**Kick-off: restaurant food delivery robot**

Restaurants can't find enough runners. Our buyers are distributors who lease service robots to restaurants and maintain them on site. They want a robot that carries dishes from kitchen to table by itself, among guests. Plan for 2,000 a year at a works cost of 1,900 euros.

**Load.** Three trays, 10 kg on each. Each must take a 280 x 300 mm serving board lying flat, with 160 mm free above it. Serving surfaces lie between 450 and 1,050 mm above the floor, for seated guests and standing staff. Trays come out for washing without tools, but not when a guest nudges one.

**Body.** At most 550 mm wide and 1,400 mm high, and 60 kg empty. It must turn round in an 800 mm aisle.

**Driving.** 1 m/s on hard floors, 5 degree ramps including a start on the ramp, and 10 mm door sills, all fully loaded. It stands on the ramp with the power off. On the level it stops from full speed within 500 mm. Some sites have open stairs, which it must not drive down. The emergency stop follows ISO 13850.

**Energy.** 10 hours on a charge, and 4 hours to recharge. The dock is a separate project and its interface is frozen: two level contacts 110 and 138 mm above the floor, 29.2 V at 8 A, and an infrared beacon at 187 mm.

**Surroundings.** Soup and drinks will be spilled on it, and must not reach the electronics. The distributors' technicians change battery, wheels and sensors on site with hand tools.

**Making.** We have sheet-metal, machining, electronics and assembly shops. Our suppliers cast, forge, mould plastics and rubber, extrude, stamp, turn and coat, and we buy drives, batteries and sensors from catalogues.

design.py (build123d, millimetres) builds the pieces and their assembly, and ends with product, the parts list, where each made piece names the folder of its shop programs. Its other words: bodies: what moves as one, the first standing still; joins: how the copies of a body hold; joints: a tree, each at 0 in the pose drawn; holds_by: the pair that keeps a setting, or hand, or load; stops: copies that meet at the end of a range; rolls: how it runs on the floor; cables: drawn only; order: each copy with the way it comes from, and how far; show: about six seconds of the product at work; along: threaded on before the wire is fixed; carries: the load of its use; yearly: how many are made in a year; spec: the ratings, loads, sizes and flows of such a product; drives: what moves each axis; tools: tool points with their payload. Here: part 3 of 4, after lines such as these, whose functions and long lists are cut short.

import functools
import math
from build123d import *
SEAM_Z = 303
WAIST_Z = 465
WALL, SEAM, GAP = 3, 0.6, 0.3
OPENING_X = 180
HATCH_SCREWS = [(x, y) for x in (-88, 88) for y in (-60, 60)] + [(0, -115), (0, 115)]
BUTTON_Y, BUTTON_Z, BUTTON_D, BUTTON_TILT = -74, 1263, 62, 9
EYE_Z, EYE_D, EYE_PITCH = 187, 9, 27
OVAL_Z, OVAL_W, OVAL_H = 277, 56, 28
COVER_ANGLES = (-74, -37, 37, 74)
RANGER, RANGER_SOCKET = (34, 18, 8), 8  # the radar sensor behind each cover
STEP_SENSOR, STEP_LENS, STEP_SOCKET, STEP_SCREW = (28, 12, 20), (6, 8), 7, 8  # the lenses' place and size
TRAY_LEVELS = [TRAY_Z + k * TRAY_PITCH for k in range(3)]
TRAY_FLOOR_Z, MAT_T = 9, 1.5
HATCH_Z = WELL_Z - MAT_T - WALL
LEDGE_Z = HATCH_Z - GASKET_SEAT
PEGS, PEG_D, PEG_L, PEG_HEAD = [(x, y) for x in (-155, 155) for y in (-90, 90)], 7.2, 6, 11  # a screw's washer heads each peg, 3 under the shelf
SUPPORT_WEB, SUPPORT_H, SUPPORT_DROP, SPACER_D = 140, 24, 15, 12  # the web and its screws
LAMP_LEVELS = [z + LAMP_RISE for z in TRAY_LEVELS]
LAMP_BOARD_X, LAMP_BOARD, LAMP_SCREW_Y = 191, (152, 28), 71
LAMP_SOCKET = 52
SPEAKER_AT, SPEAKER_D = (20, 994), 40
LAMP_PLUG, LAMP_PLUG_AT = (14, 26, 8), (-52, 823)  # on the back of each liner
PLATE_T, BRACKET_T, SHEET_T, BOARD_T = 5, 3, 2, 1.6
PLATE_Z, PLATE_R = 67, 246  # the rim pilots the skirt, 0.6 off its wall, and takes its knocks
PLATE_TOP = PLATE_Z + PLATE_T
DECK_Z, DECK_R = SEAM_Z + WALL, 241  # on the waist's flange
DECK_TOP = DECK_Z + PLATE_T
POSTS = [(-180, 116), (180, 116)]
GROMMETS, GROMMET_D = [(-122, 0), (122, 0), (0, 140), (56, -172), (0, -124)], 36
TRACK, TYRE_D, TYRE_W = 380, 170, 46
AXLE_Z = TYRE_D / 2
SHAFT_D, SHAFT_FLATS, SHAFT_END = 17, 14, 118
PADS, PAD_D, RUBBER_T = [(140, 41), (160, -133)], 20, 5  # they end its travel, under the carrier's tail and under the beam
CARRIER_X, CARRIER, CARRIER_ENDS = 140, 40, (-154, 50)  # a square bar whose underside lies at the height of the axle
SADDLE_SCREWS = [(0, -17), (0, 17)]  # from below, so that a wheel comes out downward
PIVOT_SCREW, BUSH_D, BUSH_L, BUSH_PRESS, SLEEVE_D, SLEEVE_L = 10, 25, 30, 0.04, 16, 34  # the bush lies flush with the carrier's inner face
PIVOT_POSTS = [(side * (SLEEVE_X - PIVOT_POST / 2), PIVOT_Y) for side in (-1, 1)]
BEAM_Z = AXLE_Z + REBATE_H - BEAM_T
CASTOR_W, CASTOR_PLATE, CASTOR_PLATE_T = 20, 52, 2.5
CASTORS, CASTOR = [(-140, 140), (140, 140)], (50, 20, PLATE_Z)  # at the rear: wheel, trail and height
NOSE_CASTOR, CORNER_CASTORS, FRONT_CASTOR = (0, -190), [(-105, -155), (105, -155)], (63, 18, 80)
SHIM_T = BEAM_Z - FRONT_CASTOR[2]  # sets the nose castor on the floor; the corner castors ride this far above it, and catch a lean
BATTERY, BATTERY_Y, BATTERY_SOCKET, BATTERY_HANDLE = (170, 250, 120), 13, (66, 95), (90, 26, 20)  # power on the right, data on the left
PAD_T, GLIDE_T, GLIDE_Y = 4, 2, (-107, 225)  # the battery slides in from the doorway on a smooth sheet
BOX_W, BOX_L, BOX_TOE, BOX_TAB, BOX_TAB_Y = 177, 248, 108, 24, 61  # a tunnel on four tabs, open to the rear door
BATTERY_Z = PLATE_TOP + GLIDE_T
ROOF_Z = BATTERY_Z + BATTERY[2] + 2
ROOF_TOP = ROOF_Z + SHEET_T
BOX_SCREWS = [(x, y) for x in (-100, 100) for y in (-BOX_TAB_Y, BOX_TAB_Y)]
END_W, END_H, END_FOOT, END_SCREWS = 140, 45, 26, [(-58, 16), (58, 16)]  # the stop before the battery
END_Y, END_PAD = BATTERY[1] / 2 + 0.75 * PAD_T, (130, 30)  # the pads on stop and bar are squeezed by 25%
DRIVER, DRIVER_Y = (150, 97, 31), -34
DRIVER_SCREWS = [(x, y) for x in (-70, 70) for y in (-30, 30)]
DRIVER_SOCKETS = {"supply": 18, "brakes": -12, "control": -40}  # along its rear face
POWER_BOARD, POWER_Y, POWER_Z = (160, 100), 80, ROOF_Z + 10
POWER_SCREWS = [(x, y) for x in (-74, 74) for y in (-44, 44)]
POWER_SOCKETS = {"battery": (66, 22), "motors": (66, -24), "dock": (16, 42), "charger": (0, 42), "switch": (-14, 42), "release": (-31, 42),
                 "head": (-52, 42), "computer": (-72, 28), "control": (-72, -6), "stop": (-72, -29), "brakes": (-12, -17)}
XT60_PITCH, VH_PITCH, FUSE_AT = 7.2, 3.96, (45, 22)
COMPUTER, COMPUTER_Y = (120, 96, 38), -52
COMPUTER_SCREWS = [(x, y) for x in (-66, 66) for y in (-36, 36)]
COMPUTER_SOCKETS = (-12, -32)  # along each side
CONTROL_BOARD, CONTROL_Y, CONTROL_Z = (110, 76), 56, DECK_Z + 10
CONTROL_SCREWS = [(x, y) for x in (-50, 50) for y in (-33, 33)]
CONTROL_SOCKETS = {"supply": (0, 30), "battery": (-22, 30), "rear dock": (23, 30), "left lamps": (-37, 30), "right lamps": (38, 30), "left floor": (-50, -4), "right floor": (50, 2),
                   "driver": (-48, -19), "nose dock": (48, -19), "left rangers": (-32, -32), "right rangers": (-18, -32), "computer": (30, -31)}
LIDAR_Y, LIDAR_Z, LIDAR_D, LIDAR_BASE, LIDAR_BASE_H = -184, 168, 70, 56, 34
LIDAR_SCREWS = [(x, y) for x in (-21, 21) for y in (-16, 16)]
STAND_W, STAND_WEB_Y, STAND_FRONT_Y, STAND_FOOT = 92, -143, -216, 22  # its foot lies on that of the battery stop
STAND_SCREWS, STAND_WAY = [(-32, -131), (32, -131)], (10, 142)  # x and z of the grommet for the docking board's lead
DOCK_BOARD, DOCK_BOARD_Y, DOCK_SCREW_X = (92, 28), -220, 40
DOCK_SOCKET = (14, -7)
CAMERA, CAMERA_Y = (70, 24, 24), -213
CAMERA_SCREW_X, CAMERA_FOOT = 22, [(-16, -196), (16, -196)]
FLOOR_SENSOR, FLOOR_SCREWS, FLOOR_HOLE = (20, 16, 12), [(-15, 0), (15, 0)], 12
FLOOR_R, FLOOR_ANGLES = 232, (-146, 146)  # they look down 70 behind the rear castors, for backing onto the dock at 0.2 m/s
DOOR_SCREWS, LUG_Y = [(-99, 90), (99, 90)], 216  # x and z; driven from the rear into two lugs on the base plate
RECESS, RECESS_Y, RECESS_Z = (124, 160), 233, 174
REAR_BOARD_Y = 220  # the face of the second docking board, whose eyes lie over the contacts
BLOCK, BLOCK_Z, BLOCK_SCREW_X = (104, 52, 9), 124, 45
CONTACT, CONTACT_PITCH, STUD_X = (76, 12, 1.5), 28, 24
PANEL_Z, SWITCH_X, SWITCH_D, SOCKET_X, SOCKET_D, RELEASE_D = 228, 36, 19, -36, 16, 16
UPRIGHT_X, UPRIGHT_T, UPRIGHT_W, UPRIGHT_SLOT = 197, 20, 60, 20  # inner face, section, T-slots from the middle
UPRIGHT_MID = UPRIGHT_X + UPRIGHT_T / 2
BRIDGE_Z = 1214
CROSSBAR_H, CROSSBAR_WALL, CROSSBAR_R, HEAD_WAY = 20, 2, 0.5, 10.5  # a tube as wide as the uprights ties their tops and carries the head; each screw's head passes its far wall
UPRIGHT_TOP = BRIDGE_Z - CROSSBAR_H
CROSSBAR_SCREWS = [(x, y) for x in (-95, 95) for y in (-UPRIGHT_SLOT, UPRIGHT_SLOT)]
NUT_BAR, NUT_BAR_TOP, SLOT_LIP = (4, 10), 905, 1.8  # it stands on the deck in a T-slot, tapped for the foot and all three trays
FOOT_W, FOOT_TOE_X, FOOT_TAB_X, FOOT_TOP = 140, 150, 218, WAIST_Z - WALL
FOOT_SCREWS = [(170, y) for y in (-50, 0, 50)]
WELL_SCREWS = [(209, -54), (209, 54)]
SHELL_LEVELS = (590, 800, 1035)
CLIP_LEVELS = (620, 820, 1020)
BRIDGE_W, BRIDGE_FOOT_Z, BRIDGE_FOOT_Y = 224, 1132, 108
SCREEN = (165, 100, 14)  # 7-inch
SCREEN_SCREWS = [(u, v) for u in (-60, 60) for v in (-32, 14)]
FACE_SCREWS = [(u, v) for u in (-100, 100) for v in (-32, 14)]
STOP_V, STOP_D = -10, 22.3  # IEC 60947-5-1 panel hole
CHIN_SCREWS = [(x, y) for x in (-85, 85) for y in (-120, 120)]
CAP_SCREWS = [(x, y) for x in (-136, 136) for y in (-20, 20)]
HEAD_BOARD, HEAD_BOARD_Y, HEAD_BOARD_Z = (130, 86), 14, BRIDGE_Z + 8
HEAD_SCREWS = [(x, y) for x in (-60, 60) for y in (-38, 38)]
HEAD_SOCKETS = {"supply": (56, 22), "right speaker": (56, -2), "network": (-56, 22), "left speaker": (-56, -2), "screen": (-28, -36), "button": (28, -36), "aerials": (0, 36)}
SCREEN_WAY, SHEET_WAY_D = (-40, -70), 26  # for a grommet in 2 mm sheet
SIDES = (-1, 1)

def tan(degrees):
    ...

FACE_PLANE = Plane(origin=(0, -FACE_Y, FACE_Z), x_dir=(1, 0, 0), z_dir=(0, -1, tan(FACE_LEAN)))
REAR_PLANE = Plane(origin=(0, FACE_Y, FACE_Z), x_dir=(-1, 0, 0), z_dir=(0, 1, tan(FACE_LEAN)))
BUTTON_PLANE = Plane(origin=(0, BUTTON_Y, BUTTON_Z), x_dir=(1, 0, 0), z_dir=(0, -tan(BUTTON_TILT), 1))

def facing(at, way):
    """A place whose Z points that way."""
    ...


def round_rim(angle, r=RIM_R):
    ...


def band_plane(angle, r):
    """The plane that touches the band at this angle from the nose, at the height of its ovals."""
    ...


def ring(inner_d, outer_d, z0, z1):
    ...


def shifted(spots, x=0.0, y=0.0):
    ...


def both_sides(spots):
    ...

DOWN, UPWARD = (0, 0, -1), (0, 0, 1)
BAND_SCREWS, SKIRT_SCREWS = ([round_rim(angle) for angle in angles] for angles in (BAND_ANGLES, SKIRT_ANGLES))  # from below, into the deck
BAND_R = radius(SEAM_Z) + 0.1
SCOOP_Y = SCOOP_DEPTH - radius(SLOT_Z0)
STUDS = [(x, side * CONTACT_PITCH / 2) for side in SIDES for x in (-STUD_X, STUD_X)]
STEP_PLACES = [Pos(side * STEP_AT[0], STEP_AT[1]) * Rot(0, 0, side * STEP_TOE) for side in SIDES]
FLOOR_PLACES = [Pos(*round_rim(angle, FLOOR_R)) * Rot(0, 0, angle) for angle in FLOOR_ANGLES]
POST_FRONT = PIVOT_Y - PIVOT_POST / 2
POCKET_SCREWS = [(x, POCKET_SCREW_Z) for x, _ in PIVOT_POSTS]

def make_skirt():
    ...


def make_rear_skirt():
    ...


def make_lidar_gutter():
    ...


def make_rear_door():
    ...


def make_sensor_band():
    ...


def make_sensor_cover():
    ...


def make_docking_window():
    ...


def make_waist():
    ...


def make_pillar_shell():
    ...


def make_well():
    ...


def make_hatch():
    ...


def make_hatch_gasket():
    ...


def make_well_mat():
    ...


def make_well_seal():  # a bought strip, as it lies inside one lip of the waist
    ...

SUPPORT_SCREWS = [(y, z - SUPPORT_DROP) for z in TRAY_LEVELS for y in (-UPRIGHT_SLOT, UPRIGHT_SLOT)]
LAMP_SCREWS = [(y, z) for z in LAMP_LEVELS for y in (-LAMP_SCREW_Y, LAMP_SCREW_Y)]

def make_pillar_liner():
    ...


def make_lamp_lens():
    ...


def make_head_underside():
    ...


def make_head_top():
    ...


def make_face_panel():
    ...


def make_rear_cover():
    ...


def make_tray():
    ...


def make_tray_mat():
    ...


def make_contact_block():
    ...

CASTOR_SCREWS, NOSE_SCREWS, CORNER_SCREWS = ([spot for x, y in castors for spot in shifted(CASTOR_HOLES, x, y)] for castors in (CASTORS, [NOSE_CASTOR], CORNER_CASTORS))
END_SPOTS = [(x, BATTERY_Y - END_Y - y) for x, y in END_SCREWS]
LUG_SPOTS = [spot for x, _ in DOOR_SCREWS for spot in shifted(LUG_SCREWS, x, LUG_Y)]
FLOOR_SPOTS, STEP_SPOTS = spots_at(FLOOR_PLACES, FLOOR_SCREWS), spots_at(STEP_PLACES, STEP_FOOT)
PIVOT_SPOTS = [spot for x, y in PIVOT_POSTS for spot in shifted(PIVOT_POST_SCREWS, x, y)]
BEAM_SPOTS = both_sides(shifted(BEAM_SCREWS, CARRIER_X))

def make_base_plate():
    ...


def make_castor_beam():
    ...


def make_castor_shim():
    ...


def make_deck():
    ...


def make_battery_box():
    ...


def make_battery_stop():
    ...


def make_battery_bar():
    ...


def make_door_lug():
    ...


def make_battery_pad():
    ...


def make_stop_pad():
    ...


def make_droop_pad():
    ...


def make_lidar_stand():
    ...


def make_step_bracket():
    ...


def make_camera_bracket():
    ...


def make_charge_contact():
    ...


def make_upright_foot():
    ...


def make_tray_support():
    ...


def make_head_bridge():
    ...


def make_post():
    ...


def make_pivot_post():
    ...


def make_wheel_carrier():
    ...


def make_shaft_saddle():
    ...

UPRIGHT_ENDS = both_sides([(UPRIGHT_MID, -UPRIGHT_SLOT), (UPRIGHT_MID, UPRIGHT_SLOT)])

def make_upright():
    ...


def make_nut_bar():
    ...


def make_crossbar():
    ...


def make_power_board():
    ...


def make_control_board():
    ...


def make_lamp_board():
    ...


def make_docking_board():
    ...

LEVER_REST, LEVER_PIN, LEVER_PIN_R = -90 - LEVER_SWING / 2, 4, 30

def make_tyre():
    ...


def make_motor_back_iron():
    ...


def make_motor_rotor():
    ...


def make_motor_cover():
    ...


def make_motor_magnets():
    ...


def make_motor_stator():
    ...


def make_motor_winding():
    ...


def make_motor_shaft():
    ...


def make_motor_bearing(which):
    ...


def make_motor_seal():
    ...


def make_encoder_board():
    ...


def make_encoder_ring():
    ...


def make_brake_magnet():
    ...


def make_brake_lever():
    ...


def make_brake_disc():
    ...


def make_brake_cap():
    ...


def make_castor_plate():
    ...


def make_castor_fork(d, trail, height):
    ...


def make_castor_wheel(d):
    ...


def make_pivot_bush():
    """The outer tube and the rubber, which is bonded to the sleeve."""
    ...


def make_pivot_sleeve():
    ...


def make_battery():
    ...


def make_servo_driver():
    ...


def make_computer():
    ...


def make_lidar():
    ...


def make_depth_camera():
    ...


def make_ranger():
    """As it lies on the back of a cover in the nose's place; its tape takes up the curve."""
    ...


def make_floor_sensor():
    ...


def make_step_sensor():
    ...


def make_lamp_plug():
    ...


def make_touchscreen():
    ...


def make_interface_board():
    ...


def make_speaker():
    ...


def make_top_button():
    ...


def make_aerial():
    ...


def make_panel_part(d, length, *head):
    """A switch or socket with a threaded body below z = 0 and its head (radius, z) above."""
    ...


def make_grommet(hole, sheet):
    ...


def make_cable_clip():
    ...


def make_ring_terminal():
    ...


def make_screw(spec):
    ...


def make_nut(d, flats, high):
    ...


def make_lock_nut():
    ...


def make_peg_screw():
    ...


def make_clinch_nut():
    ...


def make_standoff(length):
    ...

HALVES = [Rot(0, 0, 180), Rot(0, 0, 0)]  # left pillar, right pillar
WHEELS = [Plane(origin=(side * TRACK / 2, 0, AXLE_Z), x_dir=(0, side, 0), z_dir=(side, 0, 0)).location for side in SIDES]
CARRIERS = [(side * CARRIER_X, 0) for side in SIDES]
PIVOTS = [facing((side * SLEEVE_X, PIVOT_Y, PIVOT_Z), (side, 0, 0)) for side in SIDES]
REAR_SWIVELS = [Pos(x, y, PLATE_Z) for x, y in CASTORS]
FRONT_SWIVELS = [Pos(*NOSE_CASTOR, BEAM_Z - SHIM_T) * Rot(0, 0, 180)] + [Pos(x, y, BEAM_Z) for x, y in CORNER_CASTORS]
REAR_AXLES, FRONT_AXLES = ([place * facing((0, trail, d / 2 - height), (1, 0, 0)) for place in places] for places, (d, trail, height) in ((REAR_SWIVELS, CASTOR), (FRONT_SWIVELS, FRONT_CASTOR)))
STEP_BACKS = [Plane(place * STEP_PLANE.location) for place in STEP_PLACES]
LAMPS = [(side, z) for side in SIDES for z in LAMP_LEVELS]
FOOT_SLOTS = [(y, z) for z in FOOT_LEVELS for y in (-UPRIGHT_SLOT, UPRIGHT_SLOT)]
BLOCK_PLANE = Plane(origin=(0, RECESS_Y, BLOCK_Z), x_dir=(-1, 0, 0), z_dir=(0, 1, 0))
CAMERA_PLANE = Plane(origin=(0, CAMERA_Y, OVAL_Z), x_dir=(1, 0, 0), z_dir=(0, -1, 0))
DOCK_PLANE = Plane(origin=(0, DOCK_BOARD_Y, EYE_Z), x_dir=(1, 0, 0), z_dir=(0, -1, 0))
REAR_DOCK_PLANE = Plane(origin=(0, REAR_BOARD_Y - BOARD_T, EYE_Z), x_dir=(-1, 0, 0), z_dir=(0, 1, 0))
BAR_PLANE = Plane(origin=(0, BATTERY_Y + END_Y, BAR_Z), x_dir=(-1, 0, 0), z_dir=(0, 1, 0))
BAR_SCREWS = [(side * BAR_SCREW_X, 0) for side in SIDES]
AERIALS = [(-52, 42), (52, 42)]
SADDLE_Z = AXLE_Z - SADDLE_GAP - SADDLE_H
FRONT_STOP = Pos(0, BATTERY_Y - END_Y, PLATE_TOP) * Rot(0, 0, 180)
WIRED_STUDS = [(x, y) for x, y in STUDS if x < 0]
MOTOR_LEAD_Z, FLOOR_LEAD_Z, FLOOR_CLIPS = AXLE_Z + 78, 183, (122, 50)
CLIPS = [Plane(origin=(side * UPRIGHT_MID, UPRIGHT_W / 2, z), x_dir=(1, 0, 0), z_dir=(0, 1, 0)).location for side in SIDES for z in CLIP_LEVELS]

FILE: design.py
CLIPS += [Plane(origin=(side * BOX_W / 2, 20, MOTOR_LEAD_Z), x_dir=UPWARD, z_dir=(side, 0, 0)).location for side in SIDES]
CLIPS += [Plane(origin=(side * UPRIGHT_MID, -UPRIGHT_W / 2, z), x_dir=(1, 0, 0), z_dir=(0, -1, 0)).location for side in SIDES for z in CLIP_LEVELS[:2]]
CLIPS += [Plane(origin=(side * BOX_W / 2, y, FLOOR_LEAD_Z), x_dir=UPWARD, z_dir=(side, 0, 0)).location for side in SIDES for y in FLOOR_CLIPS]
CLIPS += [Pos(DOCK_SOCKET[0], LIDAR_Y, LIDAR_Z - SHEET_T) * Rot(180, 0, 0)]
LAMP_PLUGS = [Plane(origin=(side * (OPENING_X + WALL + 0.1), *LAMP_PLUG_AT), x_dir=(0, 1, 0), z_dir=(side, 0, 0)).location for side in SIDES]
SPEAKERS = [half * Plane(origin=(OPENING_X + WALL + 0.1, *SPEAKER_AT), x_dir=(0, 1, 0), z_dir=(1, 0, 0)).location for half in HALVES]


def above(spots, z):
    return [Pos(x, y, z) for x, y in spots]


def below(spots, z):
    return [Pos(x, y, z) * Rot(180, 0, 0) for x, y in spots]


def on(plane, spots, depth=0.0):
    return [plane.location * place for place in above(spots, depth)]


def behind(plane, spots, depth=0.0):
    return [plane.location * place for place in below(spots, -depth)]


def inside_pillars(x, spots):
    """Places on both pillars that face the trays."""
    return [half * Plane(origin=(x, y, z), x_dir=(0, 1, 0), z_dir=(-1, 0, 0)).location for half in HALVES for y, z in spots]


# Machine screws are bought with a locking patch on the thread, which their catalogue names leave out
SCREWS = {
    "Castor screw": ("ISO7380 M5x8", below(CASTOR_SCREWS, PLATE_Z - CASTOR_PLATE_T)),
    "Nose castor screw": ("ISO7380 M5x10", below(NOSE_SCREWS, BEAM_Z - SHIM_T - CASTOR_PLATE_T)),
    "Corner castor screw": ("ISO7380 M5x8", below(CORNER_SCREWS, BEAM_Z - CASTOR_PLATE_T)),
    "Saddle screw": ("ISO7380 M6x30", below(both_sides(shifted(SADDLE_SCREWS, CARRIER_X)), SADDLE_Z)),
    "Beam screw": ("ISO7380 M6x16", below(BEAM_SPOTS, BEAM_Z)),
    "Pivot screw": (f"ISO7380 M{PIVOT_SCREW}x55", [pivot * Pos(0, 0, SLEEVE_L) for pivot in PIVOTS]),
    "Post screw": ("ISO7380 M6x16", below(PIVOT_SPOTS + POSTS, PLATE_Z)),
    "Deck screw": ("ISO7380 M6x16", above(PIVOT_SPOTS + POSTS, DECK_TOP)),
    "Box screw": ("ISO7380 M4x10", below(shifted(BOX_SCREWS, y=BATTERY_Y), PLATE_Z)),
    "Battery stop screw": ("ISO7380 M5x8", above(END_SPOTS, PLATE_TOP + SHEET_T)),
    "Battery bar screw": ("ISO7380 M4x10", on(BAR_PLANE, BAR_SCREWS, BRACKET_T)),
    "Lug screw": ("ISO7380 M5x8", above(LUG_SPOTS, PLATE_TOP + SHEET_T)),
    "Floor sensor screw": ("ISO7380 M3x6", above(FLOOR_SPOTS, PLATE_TOP + SHEET_T)),
    "Power board screw": ("ISO7380 M3x6", above(shifted(POWER_SCREWS, y=POWER_Y), POWER_Z + BOARD_T)),
    "Stand screw": ("ISO7380 M5x10", above(STAND_SCREWS, PLATE_TOP + 2 * SHEET_T)),
    "Lidar screw": ("ISO7380 M3x6", below(shifted(LIDAR_SCREWS, y=LIDAR_Y), LIDAR_Z - SHEET_T)),
    "Docking board screw": ("ISO7380 M3x6", on(DOCK_PLANE, [(side * DOCK_SCREW_X, 0) for side in SIDES], BOARD_T)),
    "Door screw": ("ISO7380 M4x10", [facing((x, LUG_Y + WALL, z), (0, 1, 0)) for x, z in DOOR_SCREWS]),
    "Rear board screw": ("TAPPING 2.9x9.5", behind(REAR_DOCK_PLANE, [(side * DOCK_SCREW_X, 0) for side in SIDES])),
    "Block screw": ("TAPPING 2.9x9.5", behind(BLOCK_PLANE, [(side * BLOCK_SCREW_X, 0) for side in SIDES], WALL)),
    "Camera screw": ("ISO7380 M3x6", behind(CAMERA_PLANE, [(side * CAMERA_SCREW_X, 0) for side in SIDES], SHEET_T)),
    "Camera bracket screw": ("ISO7380 M4x6", below(CAMERA_FOOT, DECK_Z - SHEET_T)),
    "Step sensor screw": ("ISO7380 M3x6", [place for back in STEP_BACKS for place in behind(back, [(side * STEP_SCREW, 0) for side in SIDES], SHEET_T)]),
    "Step bracket screw": ("ISO7380 M4x6", below(STEP_SPOTS, DECK_Z - SHEET_T)),
    "Computer screw": ("ISO7380 M4x6", above(shifted(COMPUTER_SCREWS, y=COMPUTER_Y), DECK_TOP + SHEET_T)),
    "Control board screw": ("ISO7380 M3x6", above(shifted(CONTROL_SCREWS, y=CONTROL_Y), CONTROL_Z + BOARD_T)),
    "Band screw": ("ISO7380 M4x12", below(BAND_SCREWS, SEAM_Z - WALL)),
    "Rim screw": ("ISO7380 M4x12", below(SKIRT_SCREWS, SEAM_Z - WALL)),
    "Skirt screw": ("ISO7380 M4x10", [facing((x, POST_FRONT - WALL, z), (0, -1, 0)) for x, z in POCKET_SCREWS]),
    "Hatch screw": ("ISO10642 M3x10", above(HATCH_SCREWS, HATCH_Z + WALL)),
    "Upright screw": ("ISO7380 M5x20", below(UPRIGHT_ENDS, DECK_Z)),
    "Foot screw": ("ISO7380 M5x8", above(both_sides(FOOT_SCREWS), DECK_TOP + BRACKET_T)),
    "Foot slot screw": ("ISO7380 M5x12", inside_pillars(UPRIGHT_X - BRACKET_T, FOOT_SLOTS)),
    "Well screw": ("ISO7380 M3x6", above(both_sides(WELL_SCREWS), FOOT_TOP + WALL - 0.5)),
    "Shell screw": ("TAPPING 4.2x32", inside_pillars(UPRIGHT_X, [(0, z) for z in SHELL_LEVELS])),
    "Lamp screw": ("TAPPING 2.9x8", [half * facing((LAMP_BOARD_X + BOARD_T, *spot), (1, 0, 0)) for half in HALVES for spot in LAMP_SCREWS]),
    "Support screw": ("ISO7380 M5x30", inside_pillars(OPENING_X - BRACKET_T, SUPPORT_SCREWS)),
    "Bridge screw": ("ISO7380 M4x8", below(CROSSBAR_SCREWS, BRIDGE_Z - CROSSBAR_WALL)),
    "Crossbar screw": ("ISO7380 M5x16", above(UPRIGHT_ENDS, UPRIGHT_TOP + CROSSBAR_WALL)),
    "Screen screw": ("ISO7380 M3x6", behind(FACE_PLANE, SCREEN_SCREWS, SCREEN[2] + SHEET_T)),
    "Face screw": ("TAPPING 3.5x9.5", behind(FACE_PLANE, FACE_SCREWS, SCREEN[2] + SHEET_T)),
    "Rear cover screw": ("TAPPING 3.5x9.5", behind(REAR_PLANE, FACE_SCREWS, SCREEN[2] + SHEET_T)),
    "Interface board screw": ("ISO7380 M3x6", above(shifted(HEAD_SCREWS, y=HEAD_BOARD_Y), HEAD_BOARD_Z + BOARD_T)),
    "Chin screw": ("ISO7380 M4x8", below(CHIN_SCREWS, BRIDGE_FOOT_Z - WALL)),
    "Top screw": ("TAPPING 4.8x16", below(CAP_SCREWS, BRIDGE_Z - CROSSBAR_WALL)),
}


def placed(places, piece):
    return [place * piece for place in places]


def screws(name):
    spec, places = SCREWS[name]
    return placed(places, make_screw(spec))


if __name__ == "__main__":
    assembly = Compound(children=[
        Pos(0, 0, PLATE_Z) * make_base_plate(),  # Base plate-1
        *placed(REAR_SWIVELS, make_castor_plate()),  # Castor plate
        *placed(REAR_SWIVELS, make_castor_fork(*CASTOR)),  # Castor fork
        *placed(REAR_AXLES, make_castor_wheel(CASTOR[0])),  # Castor wheel
        *placed(above(both_sides(PADS[:1]), PLATE_TOP), make_droop_pad()),  # Droop pad
        *placed(above(both_sides(PADS[1:]), PLATE_TOP), make_droop_pad()),  # Bump pad
        *placed(above(PIVOT_POSTS, PLATE_TOP), make_pivot_post()),  # Pivot post
        *placed(PIVOTS, make_pivot_sleeve()),  # Pivot sleeve
        *placed(PIVOTS, make_pivot_bush()),  # Pivot bush
        *placed(above(CARRIERS, AXLE_Z), make_wheel_carrier()),  # Wheel carrier
        *placed(above(CARRIERS, SADDLE_Z), make_shaft_saddle()),  # Shaft saddle
        Pos(0, 0, BEAM_Z) * make_castor_beam(),  # Castor beam-1
        Pos(*NOSE_CASTOR, BEAM_Z) * make_castor_shim(),  # Castor shim-1
        *placed(FRONT_SWIVELS, make_castor_plate()),  # Front castor plate
        *placed(FRONT_SWIVELS, make_castor_fork(*FRONT_CASTOR)),  # Front castor fork
        *placed(FRONT_AXLES, make_castor_wheel(FRONT_CASTOR[0])),  # Front castor wheel
        *placed(WHEELS, make_motor_shaft()),  # Motor shaft
        *placed(WHEELS, make_motor_stator()),  # Motor stator
        *placed(WHEELS, make_motor_winding()),  # Motor winding
        *placed(WHEELS, make_encoder_board()),  # Encoder board
        *placed(WHEELS, make_motor_bearing("inner")),  # Motor inner bearing
        *placed(WHEELS, make_motor_bearing("outer")),  # Motor outer bearing
        *placed(WHEELS, make_motor_rotor()),  # Motor rotor
        *placed(WHEELS, make_motor_back_iron()),  # Motor back iron
        *placed(WHEELS, make_motor_magnets()),  # Motor magnets
        *placed(WHEELS, make_encoder_ring()),  # Encoder ring
        *placed(WHEELS, make_motor_cover()),  # Motor cover
        *placed(WHEELS, make_motor_seal()),  # Motor seal
        *placed(WHEELS, make_brake_magnet()),  # Brake magnet
        *placed([wheel * Rot(0, 0, LEVER_REST) for wheel in WHEELS], make_brake_lever()),  # Brake lever
        *placed(WHEELS, make_brake_disc()),  # Brake disc
        *placed(WHEELS, make_brake_cap()),  # Brake cap
        *placed(WHEELS, make_tyre()),  # Tyre
        *placed(above(POSTS, PLATE_TOP), make_post()),  # Post
        Pos(0, BATTERY_Y, PLATE_TOP) * make_battery_box(),  # Battery box-1
        *placed(above(shifted(BOX_SCREWS, y=BATTERY_Y), PLATE_TOP + SHEET_T), make_clinch_nut()),  # Box nut
        *placed(behind(BAR_PLANE, BAR_SCREWS, SHEET_T), make_clinch_nut()),  # Ear nut
        Pos(0, sum(GLIDE_Y) / 2, PLATE_TOP) * make_battery_pad(),  # Battery pad-1
        FRONT_STOP * make_battery_stop(),  # Battery stop-1
        BAR_PLANE.location * make_battery_bar(),  # Battery bar-1
        *placed([FRONT_STOP * Pos(0, 0, END_H - 3 - END_PAD[1] / 2) * Rot(90, 0, 0), *behind(BAR_PLANE, [(0, 0)])], make_stop_pad()),  # Stop pad
        Pos(0, BATTERY_Y, BATTERY_Z) * make_battery(),  # Battery-1
        Pos(0, DRIVER_Y, ROOF_TOP) * make_servo_driver(),  # Servo driver-1
        *placed(above(shifted(DRIVER_SCREWS, y=DRIVER_Y), ROOF_Z), ring(0, 4, 0, 10)),  # Driver stud
        *placed(above(shifted(DRIVER_SCREWS, y=DRIVER_Y), ROOF_TOP + SHEET_T), make_lock_nut()),  # Driver nut
        *placed(above(shifted(POWER_SCREWS, y=POWER_Y), ROOF_Z), make_standoff(POWER_Z - ROOF_Z)),  # Box standoff
        Pos(0, POWER_Y, POWER_Z) * make_power_board(),  # Power board-1
        make_lidar_stand(),  # Lidar stand-1
        Pos(0, LIDAR_Y, LIDAR_Z) * make_lidar(),  # Lidar-1
        Pos(0, LIDAR_Y, LIDAR_Z + LIDAR_BASE_H) * make_lidar_gutter(),  # Lidar gutter-1
        facing((STAND_WAY[0], STAND_WEB_Y - SHEET_T / 2, STAND_WAY[1]), (0, 1, 0)) * make_grommet(SHEET_WAY_D, SHEET_T),  # Stand grommet-1
        *placed(on(DOCK_PLANE, [(side * DOCK_SCREW_X, 0) for side in SIDES], -6), make_standoff(6)),  # Stand standoff
        *placed([DOCK_PLANE.location, REAR_DOCK_PLANE.location], make_docking_board()),  # Docking board
        *placed([Pos(0, 0, PLATE_TOP) * place for place in FLOOR_PLACES], make_floor_sensor()),  # Floor sensor
        *placed([Pos(x, LUG_Y, PLATE_TOP) for x, _ in DOOR_SCREWS], make_door_lug()),  # Door lug
        *placed([facing((x, LUG_Y - SHEET_T, z), (0, -1, 0)) for x, z in DOOR_SCREWS], make_clinch_nut()),  # Lug nut
        make_rear_door(),  # Rear door-1
        BLOCK_PLANE.location * make_contact_block(),  # Contact block-1
        *placed(on(BLOCK_PLANE, [(0, side * CONTACT_PITCH / 2) for side in SIDES], BLOCK[2]), make_charge_contact()),  # Charge contact
        *placed(behind(BLOCK_PLANE, STUDS, -BLOCK[2] - CONTACT[2]), ring(0, 4, 0, 18)),  # Contact stud
        *placed(behind(BLOCK_PLANE, STUDS), make_nut(4, 7, 3.2)),  # Contact nut
        *placed([place * Rot(0, 0, 180) for place in behind(BLOCK_PLANE, WIRED_STUDS, 3.2)], make_ring_terminal()),  # Ring terminal
        *placed(behind(BLOCK_PLANE, WIRED_STUDS, 4), make_nut(4, 7, 3.2)),  # Terminal nut
        facing((SWITCH_X, RECESS_Y, PANEL_Z), (0, 1, 0)) * make_panel_part(SWITCH_D, 32, (11, 0), (10, 2), (8, 2), (8, 3), (0, 3)),  # Power switch-1
        facing((SWITCH_X, RECESS_Y - WALL, PANEL_Z), (0, -1, 0)) * make_nut(SWITCH_D, 22, 3),  # Switch nut-1
        facing((SOCKET_X, RECESS_Y, PANEL_Z), (0, 1, 0)) * make_panel_part(SOCKET_D, 20, (9.5, 0), (9.5, 2), (8, 2), (8, 7), (6, 7), (6, 1), (0, 1)),  # Charge socket-1
        facing((SOCKET_X, RECESS_Y - WALL, PANEL_Z), (0, -1, 0)) * make_nut(SOCKET_D, 19, 3),  # Socket nut-1
        facing((0, RECESS_Y, PANEL_Z), (0, 1, 0)) * make_panel_part(RELEASE_D, 24, (9, 0), (8, 2), (6, 2), (6, 3), (0, 3)),  # Release button-1
        facing((0, RECESS_Y - WALL, PANEL_Z), (0, -1, 0)) * make_nut(RELEASE_D, 19, 3),  # Release nut-1
        Pos(0, 0, DECK_Z) * make_deck(),  # Deck-1
        *placed(above(GROMMETS, DECK_Z), make_grommet(GROMMET_D, PLATE_T)),  # Grommet
        make_camera_bracket(),  # Camera bracket-1
        CAMERA_PLANE.location * make_depth_camera(),  # Depth camera-1
        *placed(STEP_PLACES, make_step_bracket()),  # Step bracket
        *placed([back.location for back in STEP_BACKS], make_step_sensor()),  # Step sensor
        Pos(0, COMPUTER_Y, DECK_TOP) * make_computer(),  # Navigation computer-1
        *placed(above(shifted(CONTROL_SCREWS, y=CONTROL_Y), DECK_Z), make_standoff(CONTROL_Z - DECK_Z)),  # Deck standoff
        Pos(0, CONTROL_Y, CONTROL_Z) * make_control_board(),  # Control board-1
        make_skirt(),  # Skirt-1
        make_rear_skirt(),  # Rear skirt-1
        *placed([Plane(origin=(0, y, EYE_Z), x_dir=(-way, 0, 0), z_dir=(0, way, 0)).location for y, way in ((SCOOP_Y + WALL + 0.1, -1), (RECESS_Y - WALL - 0.1, 1))], make_docking_window()),  # Docking window
        make_sensor_band(),  # Sensor band-1
        *placed([Rot(0, 0, angle) for angle in COVER_ANGLES], make_sensor_cover()),  # Sensor cover
        *placed([Rot(0, 0, angle) for angle in COVER_ANGLES], make_ranger()),  # Ranger
        make_sensor_cover(),  # Camera window-1
        make_waist(),  # Waist-1
        *placed([half * Pos(UPRIGHT_MID, 0, DECK_TOP) for half in HALVES], make_upright()),  # Upright
        *placed(HALVES, make_upright_foot()),  # Upright foot
        *placed([half * Pos(UPRIGHT_X + SLOT_LIP + NUT_BAR[0] / 2, side * UPRIGHT_SLOT, DECK_TOP) for half in HALVES for side in SIDES], make_nut_bar()),  # Nut bar
        make_well(),  # Well-1
        *placed(above(HATCH_SCREWS, LEDGE_Z), ring(3, 4, -5.7, 0)),  # Hatch insert
        Pos(0, 0, LEDGE_Z) * make_hatch_gasket(),  # Hatch gasket-1
        Pos(0, 0, HATCH_Z) * make_hatch(),  # Hatch-1
        Pos(0, 0, HATCH_Z + WALL) * make_well_mat(),  # Well mat-1
        *placed(HALVES, make_well_seal()),  # Well seal
        *placed(CLIPS, make_cable_clip()),  # Cable clip
        *placed(HALVES, make_pillar_shell()),  # Pillar shell
        *placed(HALVES, make_pillar_liner()),  # Pillar liner
        *placed(inside_pillars(OPENING_X, [(0, z) for z in LAMP_LEVELS]), make_lamp_lens()),  # Lamp lens
        *placed([Plane(origin=(side * (LAMP_BOARD_X + BOARD_T), 0, z), x_dir=(0, 1, 0), z_dir=(-side, 0, 0)).location for side, z in LAMPS], make_lamp_board()),  # Lamp board
        *placed(LAMP_PLUGS, make_lamp_plug()),  # Lamp plug
        *placed(SPEAKERS, make_speaker()),  # Speaker
        *placed(inside_pillars(UPRIGHT_X, SUPPORT_SCREWS), ring(5.3, SPACER_D, 0, UPRIGHT_X - OPENING_X)),  # Spacer
        *placed([half * Pos(OPENING_X, 0, z) for half in HALVES for z in TRAY_LEVELS], make_tray_support()),  # Tray support
        *placed([Pos(0, 0, z) for z in TRAY_LEVELS], make_tray()),  # Tray
        *placed([place for z in TRAY_LEVELS for place in below(PEGS, z - PEG_L)], make_peg_screw()),  # Peg screw
        *placed([Pos(0, 0, z + TRAY_FLOOR_Z) for z in TRAY_LEVELS], make_tray_mat()),  # Tray mat
        make_head_underside(),  # Head underside-1
        make_head_bridge(),  # Head bridge-1
        Pos(0, 0, UPRIGHT_TOP + CROSSBAR_H / 2) * make_crossbar(),  # Crossbar-1
        *placed(above(CHIN_SCREWS, BRIDGE_FOOT_Z + SHEET_T) + above(CROSSBAR_SCREWS, BRIDGE_Z + SHEET_T), make_clinch_nut()),  # Bridge nut
        *placed(above(shifted(HEAD_SCREWS, y=HEAD_BOARD_Y), BRIDGE_Z), make_standoff(HEAD_BOARD_Z - BRIDGE_Z)),  # Bridge standoff
        Pos(*SCREEN_WAY, BRIDGE_Z) * make_grommet(SHEET_WAY_D, SHEET_T),  # Bridge grommet-1
        Pos(0, HEAD_BOARD_Y, HEAD_BOARD_Z) * make_interface_board(),  # Interface board-1
        FACE_PLANE.offset(-SCREEN[2]).location * make_touchscreen(),  # Touchscreen-1
        FACE_PLANE.location * make_face_panel(),  # Face panel-1
        REAR_PLANE.location * make_rear_cover(),  # Rear cover-1
        *placed(behind(REAR_PLANE, AERIALS, WALL), make_aerial()),  # Aerial
        REAR_PLANE.location * Pos(0, STOP_V) * make_panel_part(22, 44, (14, 0), (14, 6), (9, 6), (9, 12), (18, 12), (18, 18), (12, 22), (0, 23)),  # Stop button-1
        REAR_PLANE.location * Pos(0, STOP_V, -WALL - 5) * make_nut(22, 27, 5),  # Stop button nut-1
        make_head_top(),  # Head top-1
        BUTTON_PLANE.location * make_top_button(),  # Top button-1
        *screws("Castor screw"),  # Castor screw
        *screws("Saddle screw"),  # Saddle screw
        *screws("Nose castor screw"),  # Nose castor screw
        *screws("Corner castor screw"),  # Corner castor screw
        *screws("Beam screw"),  # Beam screw
        *screws("Pivot screw"),  # Pivot screw
        *screws("Post screw"),  # Post screw
        *screws("Deck screw"),  # Deck screw
        *screws("Box screw"),  # Box screw
        *screws("Battery stop screw"),  # Battery stop screw
        *screws("Battery bar screw"),  # Battery bar screw
        *screws("Lug screw"),  # Lug screw
        *screws("Floor sensor screw"),  # Floor sensor screw
        *screws("Power board screw"),  # Power board screw
        *screws("Stand screw"),  # Stand screw
        *screws("Lidar screw"),  # Lidar screw
        *screws("Docking board screw"),  # Docking board screw
        *screws("Door screw"),  # Door screw
        *screws("Rear board screw"),  # Rear board screw
        *screws("Block screw"),  # Block screw
        *screws("Camera screw"),  # Camera screw
        *screws("Camera bracket screw"),  # Camera bracket screw
        *screws("Step sensor screw"),  # Step sensor screw
        *screws("Step bracket screw"),  # Step bracket screw
        *screws("Computer screw"),  # Computer screw
        *screws("Control board screw"),  # Control board screw
        *screws("Band screw"),  # Band screw
        *screws("Rim screw"),  # Rim screw
        *screws("Skirt screw"),  # Skirt screw
        *screws("Upright screw"),  # Upright screw
        *screws("Foot screw"),  # Foot screw
        *screws("Foot slot screw"),  # Foot slot screw
        *screws("Well screw"),  # Well screw
        *screws("Hatch screw"),  # Hatch screw
        *screws("Shell screw"),  # Shell screw
        *screws("Lamp screw"),  # Lamp screw
        *screws("Support screw"),  # Support screw
        *screws("Bridge screw"),  # Bridge screw
        *screws("Crossbar screw"),  # Crossbar screw
        *screws("Screen screw"),  # Screen screw
        *screws("Face screw"),  # Face screw
        *screws("Rear cover screw"),  # Rear cover screw
        *screws("Interface board screw"),  # Interface board screw
        *screws("Chin screw"),  # Chin screw
        *screws("Top screw"),  # Top screw
    ])


# ======== Product


def each(name, count, first=1):
    return [f"{name}-{k}" for k in range(first, first + count)]


def made(material, finish, folder):
    return {"folder": folder, "material": material, "finish": finish}


def bought(name, finish, material, grams, threads=()):
    return {"bought": name, "finish": finish, "material": material, "grams": grams, **({"threads": list(threads)} if threads else {})}


def tapped(d, pitch, spots, z0, z1, male=False):
    return [{"male": male, "d": d, "pitch": pitch, "from": [x, y, z0], "to": [x, y, z1]} for x, y in spots]


def put(copies, way, travel):
    return {"put": [copies] if isinstance(copies, str) else copies, "from": list(way), "travel": travel}


def group(name, *steps_):
    return {"group": name, "steps": list(steps_)}


def first(*copies):
    return {"put": list(copies)}


def drive_in(name, part=0, parts=1, further=3):
    """The step that drives a set of screws, or one of its equal parts, along their axis."""
    spec, places = SCREWS[name]
    count = len(places) // parts
    way = Plane(places[part * count]).z_dir
    return put(each(name, count, 1 + part * count), [round(v, 4) for v in way], float(spec.split("x")[1]) + further)


WHITE, GREY, SILVER, CHARCOAL, ZINC = "#f4f4f2 plastic", "#8c8d8f plastic", "#b9babc plastic", "#3a3a3c plastic", "zinc steel"
MOTOR = "hub servo motor 24 V 200 W, 170 mm tyre, 30 poles, Hall sensors and encoder, spring-applied brake 5 N m with hand release lever and its switch, IP65"
SMALL_CASTOR, LARGE_CASTOR = "swivel castor 50 mm, polyurethane, ball swivel, 40 kg", "swivel castor 63 mm, polyurethane, ball swivel, 60 kg"
BUSH = f"bonded rubber-metal torsion bush {PIVOT_SCREW} x {BUSH_D} x {BUSH_L}/{SLEEVE_L}, 70 Shore A, 1.5 N m a degree, 2 kN radial"
FIXED_IN_MOTOR = ("Motor shaft", "Motor stator", "Motor winding", "Encoder board", "Motor inner bearing", "Motor outer bearing", "Brake magnet")
TURNING_IN_MOTOR = ("Motor rotor", "Motor back iron", "Motor magnets", "Encoder ring", "Motor cover", "Motor seal", "Brake disc", "Brake cap", "Tyre")
HANDS = {1: "left", 2: "right"}
# Each castor: its name, the body that bears it, the name and the number of its copies, its swivel and its axle
SWIVELS = [*[(f"{hand} rear castor", "frame", "Castor", k, REAR_SWIVELS[k - 1], REAR_AXLES[k - 1]) for k, hand in HANDS.items()],
           *[(f"{where} castor", "bogie", "Front castor", k, FRONT_SWIVELS[k - 1], FRONT_AXLES[k - 1]) for k, where in enumerate(("nose", "left front", "right front"), 1)]]
TO_FRONT, TO_REAR = (0, -1, 0), (0, 1, 0)
FACE_WAY, REAR_WAY, BUTTON_WAY = ([round(v, 4) for v in plane.z_dir] for plane in (FACE_PLANE, REAR_PLANE, BUTTON_PLANE))


def carrier_steps(k, side):
    """A carrier with its bush, and the pivot post that is screwed to the bush's sleeve."""
    return [group(f"{HANDS[k]} carrier", first(f"Wheel carrier-{k}"), put([f"Pivot bush-{k}", f"Pivot sleeve-{k}"], (1, 0, 0), 50), put(f"Pivot post-{k}", (-side, 0, 0), 10), drive_in("Pivot screw", k - 1, 2)),
            put(f"@{HANDS[k]} carrier", UPWARD, 20)]


def drive_steps(k):
    """A wheel goes into its carrier from below."""
    return [put([f"{name}-{k}" for name in (*FIXED_IN_MOTOR, "Brake lever", *TURNING_IN_MOTOR)], DOWN, 140), put(f"Shaft saddle-{k}", DOWN, 30), drive_in("Saddle screw", k - 1, 2)]


def step_sensor_steps(k):
    return [group(f"{HANDS[k]} step sensor", first(f"Step bracket-{k}"), put(f"Step sensor-{k}", [round(v, 4) for v in STEP_BACKS[k - 1].z_dir], 15), drive_in("Step sensor screw", k - 1, 2)),
            put(f"@{HANDS[k]} step sensor", DOWN, 20)]

def upright_steps(k, side):
    return [group(f"{HANDS[k]} upright", first(f"Upright-{k}"), put(each("Nut bar", 2, 2 * k - 1), DOWN, NUT_BAR_TOP - DECK_Z),
                  put(f"Upright foot-{k}", (-side, 0, 0), 40), drive_in("Foot slot screw", k - 1, 2), put(each("Cable clip", 3, 3 * k - 2), TO_REAR, 10), put(each("Cable clip", 2, 7 + 2 * k), TO_FRONT, 10)),
            put(f"@{HANDS[k]} upright", UPWARD, 40)]


def pillar_steps(k, side):
    out, inward = (side, 0, 0), (-side, 0, 0)
    return [put(f"Pillar shell-{k}", out, 70), drive_in("Shell screw", k - 1, 2),
            group(f"{HANDS[k]} liner", first(f"Pillar liner-{k}"), put(each("Lamp lens", 3, 3 * k - 2), out, 40), put(each("Lamp board", 3, 3 * k - 2), out, 30),
                  drive_in("Lamp screw", k - 1, 2), put([f"Speaker-{k}", f"Lamp plug-{k}"], out, 40)),
            {"put": [f"@{HANDS[k]} liner"], "path": [[-side * 120, 0, 0], [0, -450, 0]]}]


def support_steps(k, side):
    return [put(each("Spacer", 6, 6 * k - 5), (-side, 0, 0), 25), {"put": each("Tray support", 3, 3 * k - 2), "path": [[-side * 30, 0, 0], [0, -400, 0]]}, drive_in("Support screw", k - 1, 2)]


# ======== Harness

BEND = 3.6  # a cable's bend radius, in diameters
UNDER_DECK, OVER_DECK, OVER_BRIDGE = 276, 343, 1251  # the heights at which leads cross
PLUG_H = {"battery": 15, "motors": 15, "head": 13, "computer": 13, "control": 7, "stop": 7, "release": 7, "brakes": 7}  # XT60, XT30 and XH; VH and Micro-Fit are 10 high
DRIVER_Z, COMPUTER_Z, DRIVER_REAR = ROOF_TOP + 15, DECK_TOP + 18, DRIVER_Y + DRIVER[1] / 2 + 5
LEFT_WAY, RIGHT_WAY, REAR_WAY_UP, CAMERA_WAY, FRONT_WAY = GROMMETS
PILLAR_RUN_Y, CLIP_Y = 84, UPRIGHT_W / 2 + 5.5  # past the upright's foot, and through the clips
OVER_COMPUTER, UNDER_SHELF = OVER_DECK + 10, LIDAR_Z - SHEET_T - 6


def lead(d, *corners, colour="black", moving=("frame", 0)):
    """A cable through these corners, each of them rounded; `moving`: a body, and how many of the first points it carries."""
    points = [Vector(c) for c in corners]
    ways = [(b - a).normalized() for a, b in zip(points, points[1:])]
    through = [(points[0], ways[0])]
    for k, corner in enumerate(points[1:-1]):
        cut = BEND * d * tan(ways[k].get_angle(ways[k + 1]) / 2)
        for spot, way in ((corner - ways[k] * cut, ways[k]), (corner + ways[k + 1] * cut, ways[k + 1])):
            if (spot - through[-1][0]).dot(way) > 0.5:
                through.append((spot, way))
    if (points[-1] - through[-1][0]).dot(ways[-1]) > 0.5:
        through.append((points[-1], ways[-1]))
    return {"d": d, "finish": f"{colour} rubber",
            "through": [[moving[0] if k < moving[1] else "frame", [round(v, 2) for v in spot], [round(v, 3) for v in way]] for k, (spot, way) in enumerate(through)]}


def wires(d, colours, *corners):
    """Single cores that run side by side through these corners."""
    ends = (0, len(corners) - 1)
    return [lead(d, *(Vector(c) + Vector(1, -1, 0 if n in ends else 1) * (k - (len(colours) - 1) / 2) * 1.2 * d for n, c in enumerate(corners)), colour=colour) for k, colour in enumerate(colours)]


def rising(x, y, z, top):
    return [(x, y, z), (x, y, top)]


def power(socket, top, pin=0.0):
    """From a plug on the power board straight up."""
    x, y = POWER_SOCKETS[socket]
    return rising(x + pin, y + POWER_Y, POWER_Z + BOARD_T + PLUG_H.get(socket, 10), top)


def control(socket, top=OVER_DECK):
    x, y = CONTROL_SOCKETS[socket]
    return rising(x, y + CONTROL_Y, CONTROL_Z + BOARD_T + 7, top)


def head(socket, top=OVER_BRIDGE, pin=0.0):
    x, y = HEAD_SOCKETS[socket]
    return rising(x + pin, y + HEAD_BOARD_Y, HEAD_BOARD_Z + BOARD_T + 9, top)


def driver(socket, top, pin=0.0):
    return rising(DRIVER_SOCKETS[socket] + pin, DRIVER_REAR, DRIVER_Z + 6, top)


def computer(side, socket, out):
    """From a socket in the computer's side straight out."""
    y = COMPUTER_Y + COMPUTER_SOCKETS[socket]
    return [(side * (COMPUTER[0] / 2 + 3), y, COMPUTER_Z), (side * out, y, COMPUTER_Z)]


def grommet(way, dx, dy, low, top):
    return rising(way[0] + dx, way[1] + dy, low, top)


def inward(plane, u, v, depth, far):
    """From a point behind face or rear cover further into the head."""
    return [plane.from_local_coords((u, v, -reach)) for reach in (depth, far)]


def up_pillar(x, low, top, way=1):
    """Past the upright's foot, and through the clips on its back (way 1) or its front (-1)."""
    return [*rising(x, way * PILLAR_RUN_Y, low, WAIST_Z + 13), *rising(x, way * CLIP_Y, WAIST_Z + 45, top)]


def door_loop(x, z, near, far, low, top):
    """A hanging loop that lets the rear door come off far enough to unplug its leads."""
    return [*rising(x, near, z, low), *rising(x, far, low, top)]


def motor_lead(hand, side):
    """Out of the hollow shaft, through a loop that takes the wheel's travel and a clip on the battery box, and into the driver."""
    x, loop, top = side * (SHAFT_END - 24), 80, MOTOR_LEAD_Z
    cable = lead(7, (side * TRACK / 2, 0, AXLE_Z), (x, 0, AXLE_Z), (x, loop, AXLE_Z), (x, loop, top), (x + side, DRIVER_Y, top), (x + side, DRIVER_Y, DRIVER_Z),
                 (side * (DRIVER[0] / 2 - 6), DRIVER_Y, DRIVER_Z), colour="grey", moving=("bogie", 3))
    del cable["through"][3:6]
    return cable


def lamp_riser(hand, side):
    """Up the pillar to the liner's plug. The loop that hangs from the last clip lets the liner stand 300 off while it is plugged."""
    x, (y, z), level = side * UPRIGHT_MID, LAMP_PLUG_AT, OVER_DECK + 12
    plug_x, foot = side * (OPENING_X + WALL + LAMP_PLUG[2] / 2), z - LAMP_PLUG[1] / 2
    return lead(3.5, *control(f"{hand} lamps", level), (side * 112, 60, level), (side * 160, -PILLAR_RUN_Y, level), *up_pillar(x, level, 850, -1), *rising(x, -80, 850, 620),
                *rising(x, y, 620, foot - 45), *rising(plug_x, y, foot - 15, foot), colour="white")


def lamp_lead(side, k):
    """From the liner's plug along its back to one lamp; it is wired on the bench."""
    (y, z), lamp, top = LAMP_PLUG_AT, LAMP_LEVELS[k], LAMP_PLUG_AT[1] + 30 + 5 * k
    x, run = side * (OPENING_X + WALL + LAMP_PLUG[2] / 2), side * (UPRIGHT_MID + 4.5 + 4 * (k % 2))
    return lead(3.5, *rising(x, y + 4.5 * (1 - k), z + LAMP_PLUG[1] / 2, top), (x, 36, top), (run, 58, top), *rising(run, 80, top, lamp), (run, LAMP_SOCKET, lamp),
                (side * (LAMP_BOARD_X + BOARD_T + 5.5), LAMP_SOCKET, lamp), colour="white")


def speaker_wires(hand, side):
    """Down from the head, with a hanging loop that lets the liner stand 250 off."""
    x, socket, y, top = side * UPRIGHT_MID, side * (OPENING_X + WALL + 6), side * SPEAKER_AT[0], OVER_BRIDGE - 8
    return wires(1.4, ("red", "black"), *head(f"{hand} speaker", top), *rising(side * 128, -58, top, 1180), *rising(x, -58, 1130, 900), *rising(x, -80, 900, 1036), (socket, -45, 1036),
                *rising(socket, y, 1036, SPEAKER_AT[1] + 18))


def ranger_socket(angle, toward, inward_by):
    """From one of a ranger's two sockets straight in."""
    back = band_plane(angle, BAND_R - WALL - RANGER[2])
    return [back.from_local_coords((toward * RANGER_SOCKET, 0, -reach)) for reach in (3, inward_by)]


def step_socket(side, toward, out):
    """From one of a step sensor's two sockets straight up."""
    return [STEP_BACKS[side > 0].from_local_coords((toward * STEP_SOCKET, STEP_SENSOR[1] / 2 + reach, STEP_SENSOR[2] / 2)) for reach in (3, out)]


def ranger_leads(hand, side):
    """One chain on each side: control board, step sensor, inner ranger, outer ranger."""
    outer, inner, feed = side * COVER_ANGLES[-1], side * COVER_ANGLES[-2], step_socket(side, -side, 18)
    return [lead(3, *corners, colour="green") for corners in (
        (*feed, *grommet(FRONT_WAY, side * 6, -8, feed[1].Z, OVER_COMPUTER), *control(f"{hand} rangers", OVER_COMPUTER)[::-1]),
        (*step_socket(side, side, 20), *ranger_socket(inner, -side, 18)[::-1]),
        (*ranger_socket(outer, -side, 22), *ranger_socket(inner, side, 22)[::-1]))]


def floor_lead(hand, side, way, dx):
    """Through two clips on the battery box, above the motor's lead."""
    x, spot = side * (BOX_W / 2 + 6), round_rim(FLOOR_ANGLES[side > 0], FLOOR_R)
    return lead(3, *rising(*spot, PLATE_TOP + FLOOR_SENSOR[2] + 3, 120), (x, FLOOR_CLIPS[0] + 28, FLOOR_LEAD_Z), (x, FLOOR_CLIPS[1] - 20, FLOOR_LEAD_Z),
                *grommet(way, dx, 8, ROOF_TOP + 30, OVER_DECK + 5), (0.6 * way[0], 20, OVER_DECK + 5), *control(f"{hand} floor", OVER_DECK + 5)[::-1], colour="grey")


def pair(pitch):
    """Plus and minus, and where their pins lie in a plug."""
    return (("red", -1, -pitch / 2), ("black", 1, pitch / 2))


BATTERY_PLUG = Vector(BATTERY_SOCKET[0], BATTERY_Y + BATTERY[1] / 2 + 5, BATTERY_Z + BATTERY_SOCKET[1])
TERMINAL_X, TERMINAL_Y = STUD_X + 17, RECESS_Y - 5.9
CABLES = [
    *[lead(4.5, BATTERY_PLUG + (pin, 0, 0), *rising(BATTERY_PLUG.X + pin, BATTERY_PLUG.Y + 20, BATTERY_PLUG.Z, 256), *power("battery", 256, pin)[::-1], colour=colour) for colour, _, pin in pair(XT60_PITCH)],
    lead(3, (-BATTERY_PLUG.X, BATTERY_PLUG.Y, BATTERY_PLUG.Z), *rising(-BATTERY_PLUG.X, BATTERY_PLUG.Y + 20, BATTERY_PLUG.Z, UNDER_DECK + 10), *grommet(REAR_WAY_UP, -9, 6, UNDER_DECK + 10, OVER_DECK + 6),
         *control("battery", OVER_DECK + 6)[::-1], colour="green"),
    *[lead(4.5, *power("motors", 250, pin), *driver("supply", 250, pin)[::-1], colour=colour) for colour, _, pin in pair(XT60_PITCH)],
    lead(3, *power("brakes", 238), *driver("brakes", 238)[::-1], colour="yellow"),
    *[motor_lead(hand, side) for hand, side in zip(HANDS.values(), SIDES)],
    *[lead(3, *[(x, TERMINAL_Y, BLOCK_Z - k * CONTACT_PITCH / 2) for x in (TERMINAL_X, 55 - pin)], *door_loop(55 - pin, BLOCK_Z - k * CONTACT_PITCH / 2, 200, 178, 88, 262), *power("dock", 262, -pin)[::-1], colour=colour)
      for colour, k, pin in pair(VH_PITCH)],
    lead(5, (SOCKET_X, RECESS_Y - 20, PANEL_Z), *door_loop(SOCKET_X, PANEL_Z, 194, 158, 186, 246), *power("charger", 246)[::-1]),
    lead(4, (SWITCH_X, RECESS_Y - 32, PANEL_Z), *door_loop(SWITCH_X, PANEL_Z, 186, 156, 186, 254), *power("switch", 254)[::-1]),
    lead(3.5, (0, RECESS_Y - 24, PANEL_Z), *door_loop(0, PANEL_Z, 196, 170, 130, 238), *power("release", 238)[::-1], colour="yellow"),
    lead(3.5, *rising(-DOCK_SOCKET[0], REAR_BOARD_Y + 2.4, EYE_Z + DOCK_SOCKET[1] - 6.5, 156), *door_loop(-DOCK_SOCKET[0], 156, 198, 172, 96, UNDER_DECK + 10), *grommet(REAR_WAY_UP, 0, 10, UNDER_DECK + 10, OVER_DECK + 6),
         *control("rear dock", OVER_DECK + 6)[::-1], colour="grey"),
    lead(5, *power("control", UNDER_DECK - 8), *grommet(REAR_WAY_UP, 4, -10, UNDER_DECK - 8, OVER_DECK), *control("supply")[::-1], colour="grey"),
    lead(5, *power("computer", UNDER_DECK + 6), *grommet(LEFT_WAY, -4, -7, UNDER_DECK + 6, COMPUTER_Z), *computer(-1, 0, 126)[::-1]),
    lead(5, *power("head", UNDER_DECK), *grommet(REAR_WAY_UP, 10, 2, UNDER_DECK, OVER_DECK), *up_pillar(UPRIGHT_MID, OVER_DECK, 1130), (135, 58, 1190), (135, 58, OVER_BRIDGE), *head("supply")[::-1]),
    lead(4, *power("stop", UNDER_DECK - 16), *grommet(REAR_WAY_UP, -8, -9, UNDER_DECK - 16, OVER_DECK), *up_pillar(3 - UPRIGHT_MID, OVER_DECK, 1163),
         *inward(REAR_PLANE, 0, STOP_V, 44, 66)[::-1], colour="yellow"),
    lead(5, *computer(-1, 1, 143), (-143, PILLAR_RUN_Y, COMPUTER_Z), *up_pillar(-3 - UPRIGHT_MID, COMPUTER_Z, 1172), (-135, 58, 1194), (-135, 58, OVER_BRIDGE), *head("network")[::-1], colour="blue"),
    lead(3.5, *control("driver"), *grommet(LEFT_WAY, 9, -5, OVER_DECK, UNDER_DECK - 14), *driver("control", UNDER_DECK - 14)[::-1], colour="green"),
    lead(3.5, *control("computer", OVER_DECK + 4), *rising(-10, COMPUTER_Y + COMPUTER[1] / 2 + 5, OVER_DECK + 4, DECK_TOP + 21), colour="green"),
    lead(3.5, *control("nose dock", OVER_COMPUTER), *grommet(FRONT_WAY, 8, 4, OVER_COMPUTER, STAND_WAY[1] + 3), (STAND_WAY[0], STAND_WEB_Y - 10, STAND_WAY[1] + 3), (DOCK_SOCKET[0], LIDAR_Y + 12, UNDER_SHELF),
         *rising(DOCK_SOCKET[0], DOCK_BOARD_Y - 4, UNDER_SHELF, EYE_Z + DOCK_SOCKET[1] - 6.5), colour="grey"),
    lead(5, (0, LIDAR_Y + LIDAR_BASE / 2 + 4, LIDAR_Z + 12), *grommet(FRONT_WAY, 0, 1, LIDAR_Z + 12, COMPUTER_Z), (0, COMPUTER_Y - COMPUTER[1] / 2 - 3, COMPUTER_Z), colour="blue"),
    lead(4, (CAMERA[0] / 2 + 3, CAMERA_Y - 8, OVAL_Z), (CAMERA_WAY[0] - 3, CAMERA_Y - 8, OVAL_Z), *grommet(CAMERA_WAY, -3, -3, OVAL_Z, COMPUTER_Z), (30, -135, COMPUTER_Z), (30, COMPUTER_Y - COMPUTER[1] / 2 - 3, COMPUTER_Z)),
    *ranger_leads("left", -1), *ranger_leads("right", 1),
    floor_lead("left", -1, LEFT_WAY, -8), floor_lead("right", 1, RIGHT_WAY, 0),
    *[cable for hand, side in zip(HANDS.values(), SIDES) for cable in (lamp_riser(hand, side), *(lamp_lead(side, k) for k in range(3)), *speaker_wires(hand, side))],
    lead(4, *inward(FACE_PLANE, 0, STOP_V, SCREEN[2] + 4, 45), *rising(*SCREEN_WAY, 1175, OVER_BRIDGE - 3), *head("screen", OVER_BRIDGE - 3)[::-1]),
    *wires(1.2, ("red", "white", "black"), *inward(BUTTON_PLANE, 0, 0, 12, 22), (98, BUTTON_Y, OVER_BRIDGE - 12), (98, -44, OVER_BRIDGE - 12), *head("button", OVER_BRIDGE - 8)[::-1]),  # their loop lets the top be lifted 180
    *[lead(1.4, *inward(REAR_PLANE, u, v, WALL + 1, 20), *head("aerials", OVER_BRIDGE - 11, -u / 16)[::-1]) for u, v in AERIALS],
]

product = {
    "name": "Restaurant delivery robot",
    "yearly": 2000,
    "pieces": {
        "Skirt": made("ABS", WHITE, "skirt"),
        "Rear skirt": made("ABS", WHITE, "rear_skirt"),
        "Lidar gutter": made("rubber EPDM", "black rubber", "lidar_gutter"),
        "Rear door": made("ABS", WHITE, "rear_door"),
        "Sensor band": made("ABS", WHITE, "sensor_band"),
        "Sensor cover": made("PC", WHITE, "sensor_cover"),
        "Camera window": made("PC", "black plastic", "sensor_cover"),  # dyed to pass infrared
        "Docking window": made("PC", "black plastic", "docking_window"),
        "Waist": made("ABS", WHITE, "waist"),
        "Pillar shell": made("ABS", WHITE, "pillar_shell"),
        "Pillar liner": made("ABS", GREY, "pillar_liner"),
        "Well": made("ABS", GREY, "well"),
        "Hatch": made("ABS", GREY, "hatch"),
        "Hatch gasket": made("foam", "black foam", "hatch_gasket"),
        "Well mat": made("silicone", "#a4a5a7 rubber", "well_mat"),
        "Head underside": made("ABS", GREY, "head_underside"),
        "Head top": made("ABS", SILVER, "head_top"),
        "Face panel": made("PC", "#1c1c1e plastic", "face_panel"),
        "Rear cover": made("ABS", GREY, "rear_cover"),
        "Lamp lens": made("PC", "#ffd9a0 plastic", "lamp_lens"),  # diffusing
        "Tray": made("PC-ABS", CHARCOAL, "tray"),
        "Tray mat": made("silicone", "#4c4c4e rubber", "tray_mat"),
        "Contact block": made("PC-ABS V0", "black plastic", "contact_block"),
        "Base plate": made("mild steel S235", ZINC, "base_plate"),
        "Castor beam": made("mild steel S235", ZINC, "castor_beam"),
        "Castor shim": made("galvanised steel DX51D", ZINC, "castor_shim"),
        "Deck": made("mild steel S235", ZINC, "deck"),
        "Door lug": made("galvanised steel DX51D", ZINC, "door_lug"),
        "Battery bar": made("galvanised steel DX51D", ZINC, "battery_bar"),
        "Upright foot": made("mild steel S235", ZINC, "upright_foot"),
        "Battery box": made("galvanised steel DX51D", ZINC, "battery_box"),
        "Battery stop": made("galvanised steel DX51D", ZINC, "battery_stop"),
        "Lidar stand": made("galvanised steel DX51D", ZINC, "lidar_stand"),
        "Camera bracket": made("galvanised steel DX51D", ZINC, "camera_bracket"),
        "Step bracket": made("galvanised steel DX51D", ZINC, "step_bracket"),
        "Tray support": made("steel DC01", "dark grey paint", "tray_support"),
        "Head bridge": made("aluminium 5052-H32", "aluminium", "head_bridge"),
        "Charge contact": made("brass C260", "nickel", "charge_contact"),
        "Battery pad": made("ABS", "black plastic", "battery_pad"),
        "Stop pad": made("foam", "black foam", "stop_pad"),
        "Droop pad": made("rubber NR", "black rubber", "droop_pad"),
        "Bump pad": made("rubber NR", "black rubber", "droop_pad"),
        "Upright": made("aluminium 6063-T6", "aluminium", "upright"),
        "Crossbar": made("aluminium 6063-T6", "aluminium", "crossbar"),
        "Nut bar": made("mild steel S235", ZINC, "nut_bar"),
        "Wheel carrier": made("aluminium 6061-T6", "aluminium", "wheel_carrier"),
        "Shaft saddle": made("aluminium 6061-T6", "aluminium", "shaft_saddle"),
        "Post": made("free-cutting steel 11SMnPb30", ZINC, "post"),
        "Pivot post": made("aluminium 6061-T6", "aluminium", "pivot_post"),
        "Power board": made("FR4", "green plastic", "power_board"),
        "Control board": made("FR4", "green plastic", "control_board"),
        "Lamp board": made("FR4", "white plastic", "lamp_board"),
        "Docking board": made("FR4", "green plastic", "docking_board"),
        "Motor shaft": bought(MOTOR, "steel", "steel", 300),
        "Motor stator": bought(MOTOR, "steel", "electrical steel M400-50A", 950),  # a stack of insulated 0.5 mm laminations
        "Motor winding": bought(MOTOR, "copper", "copper", 480),
        "Encoder board": bought(MOTOR, "green plastic", "FR4", 8),
        "Motor inner bearing": bought(MOTOR, "steel", "steel", 39),
        "Motor outer bearing": bought(MOTOR, "steel", "steel", 30),
        "Motor rotor": bought(MOTOR, "black paint", "aluminium", 340),
        "Motor back iron": bought(MOTOR, "steel", "mild steel S235", 310),
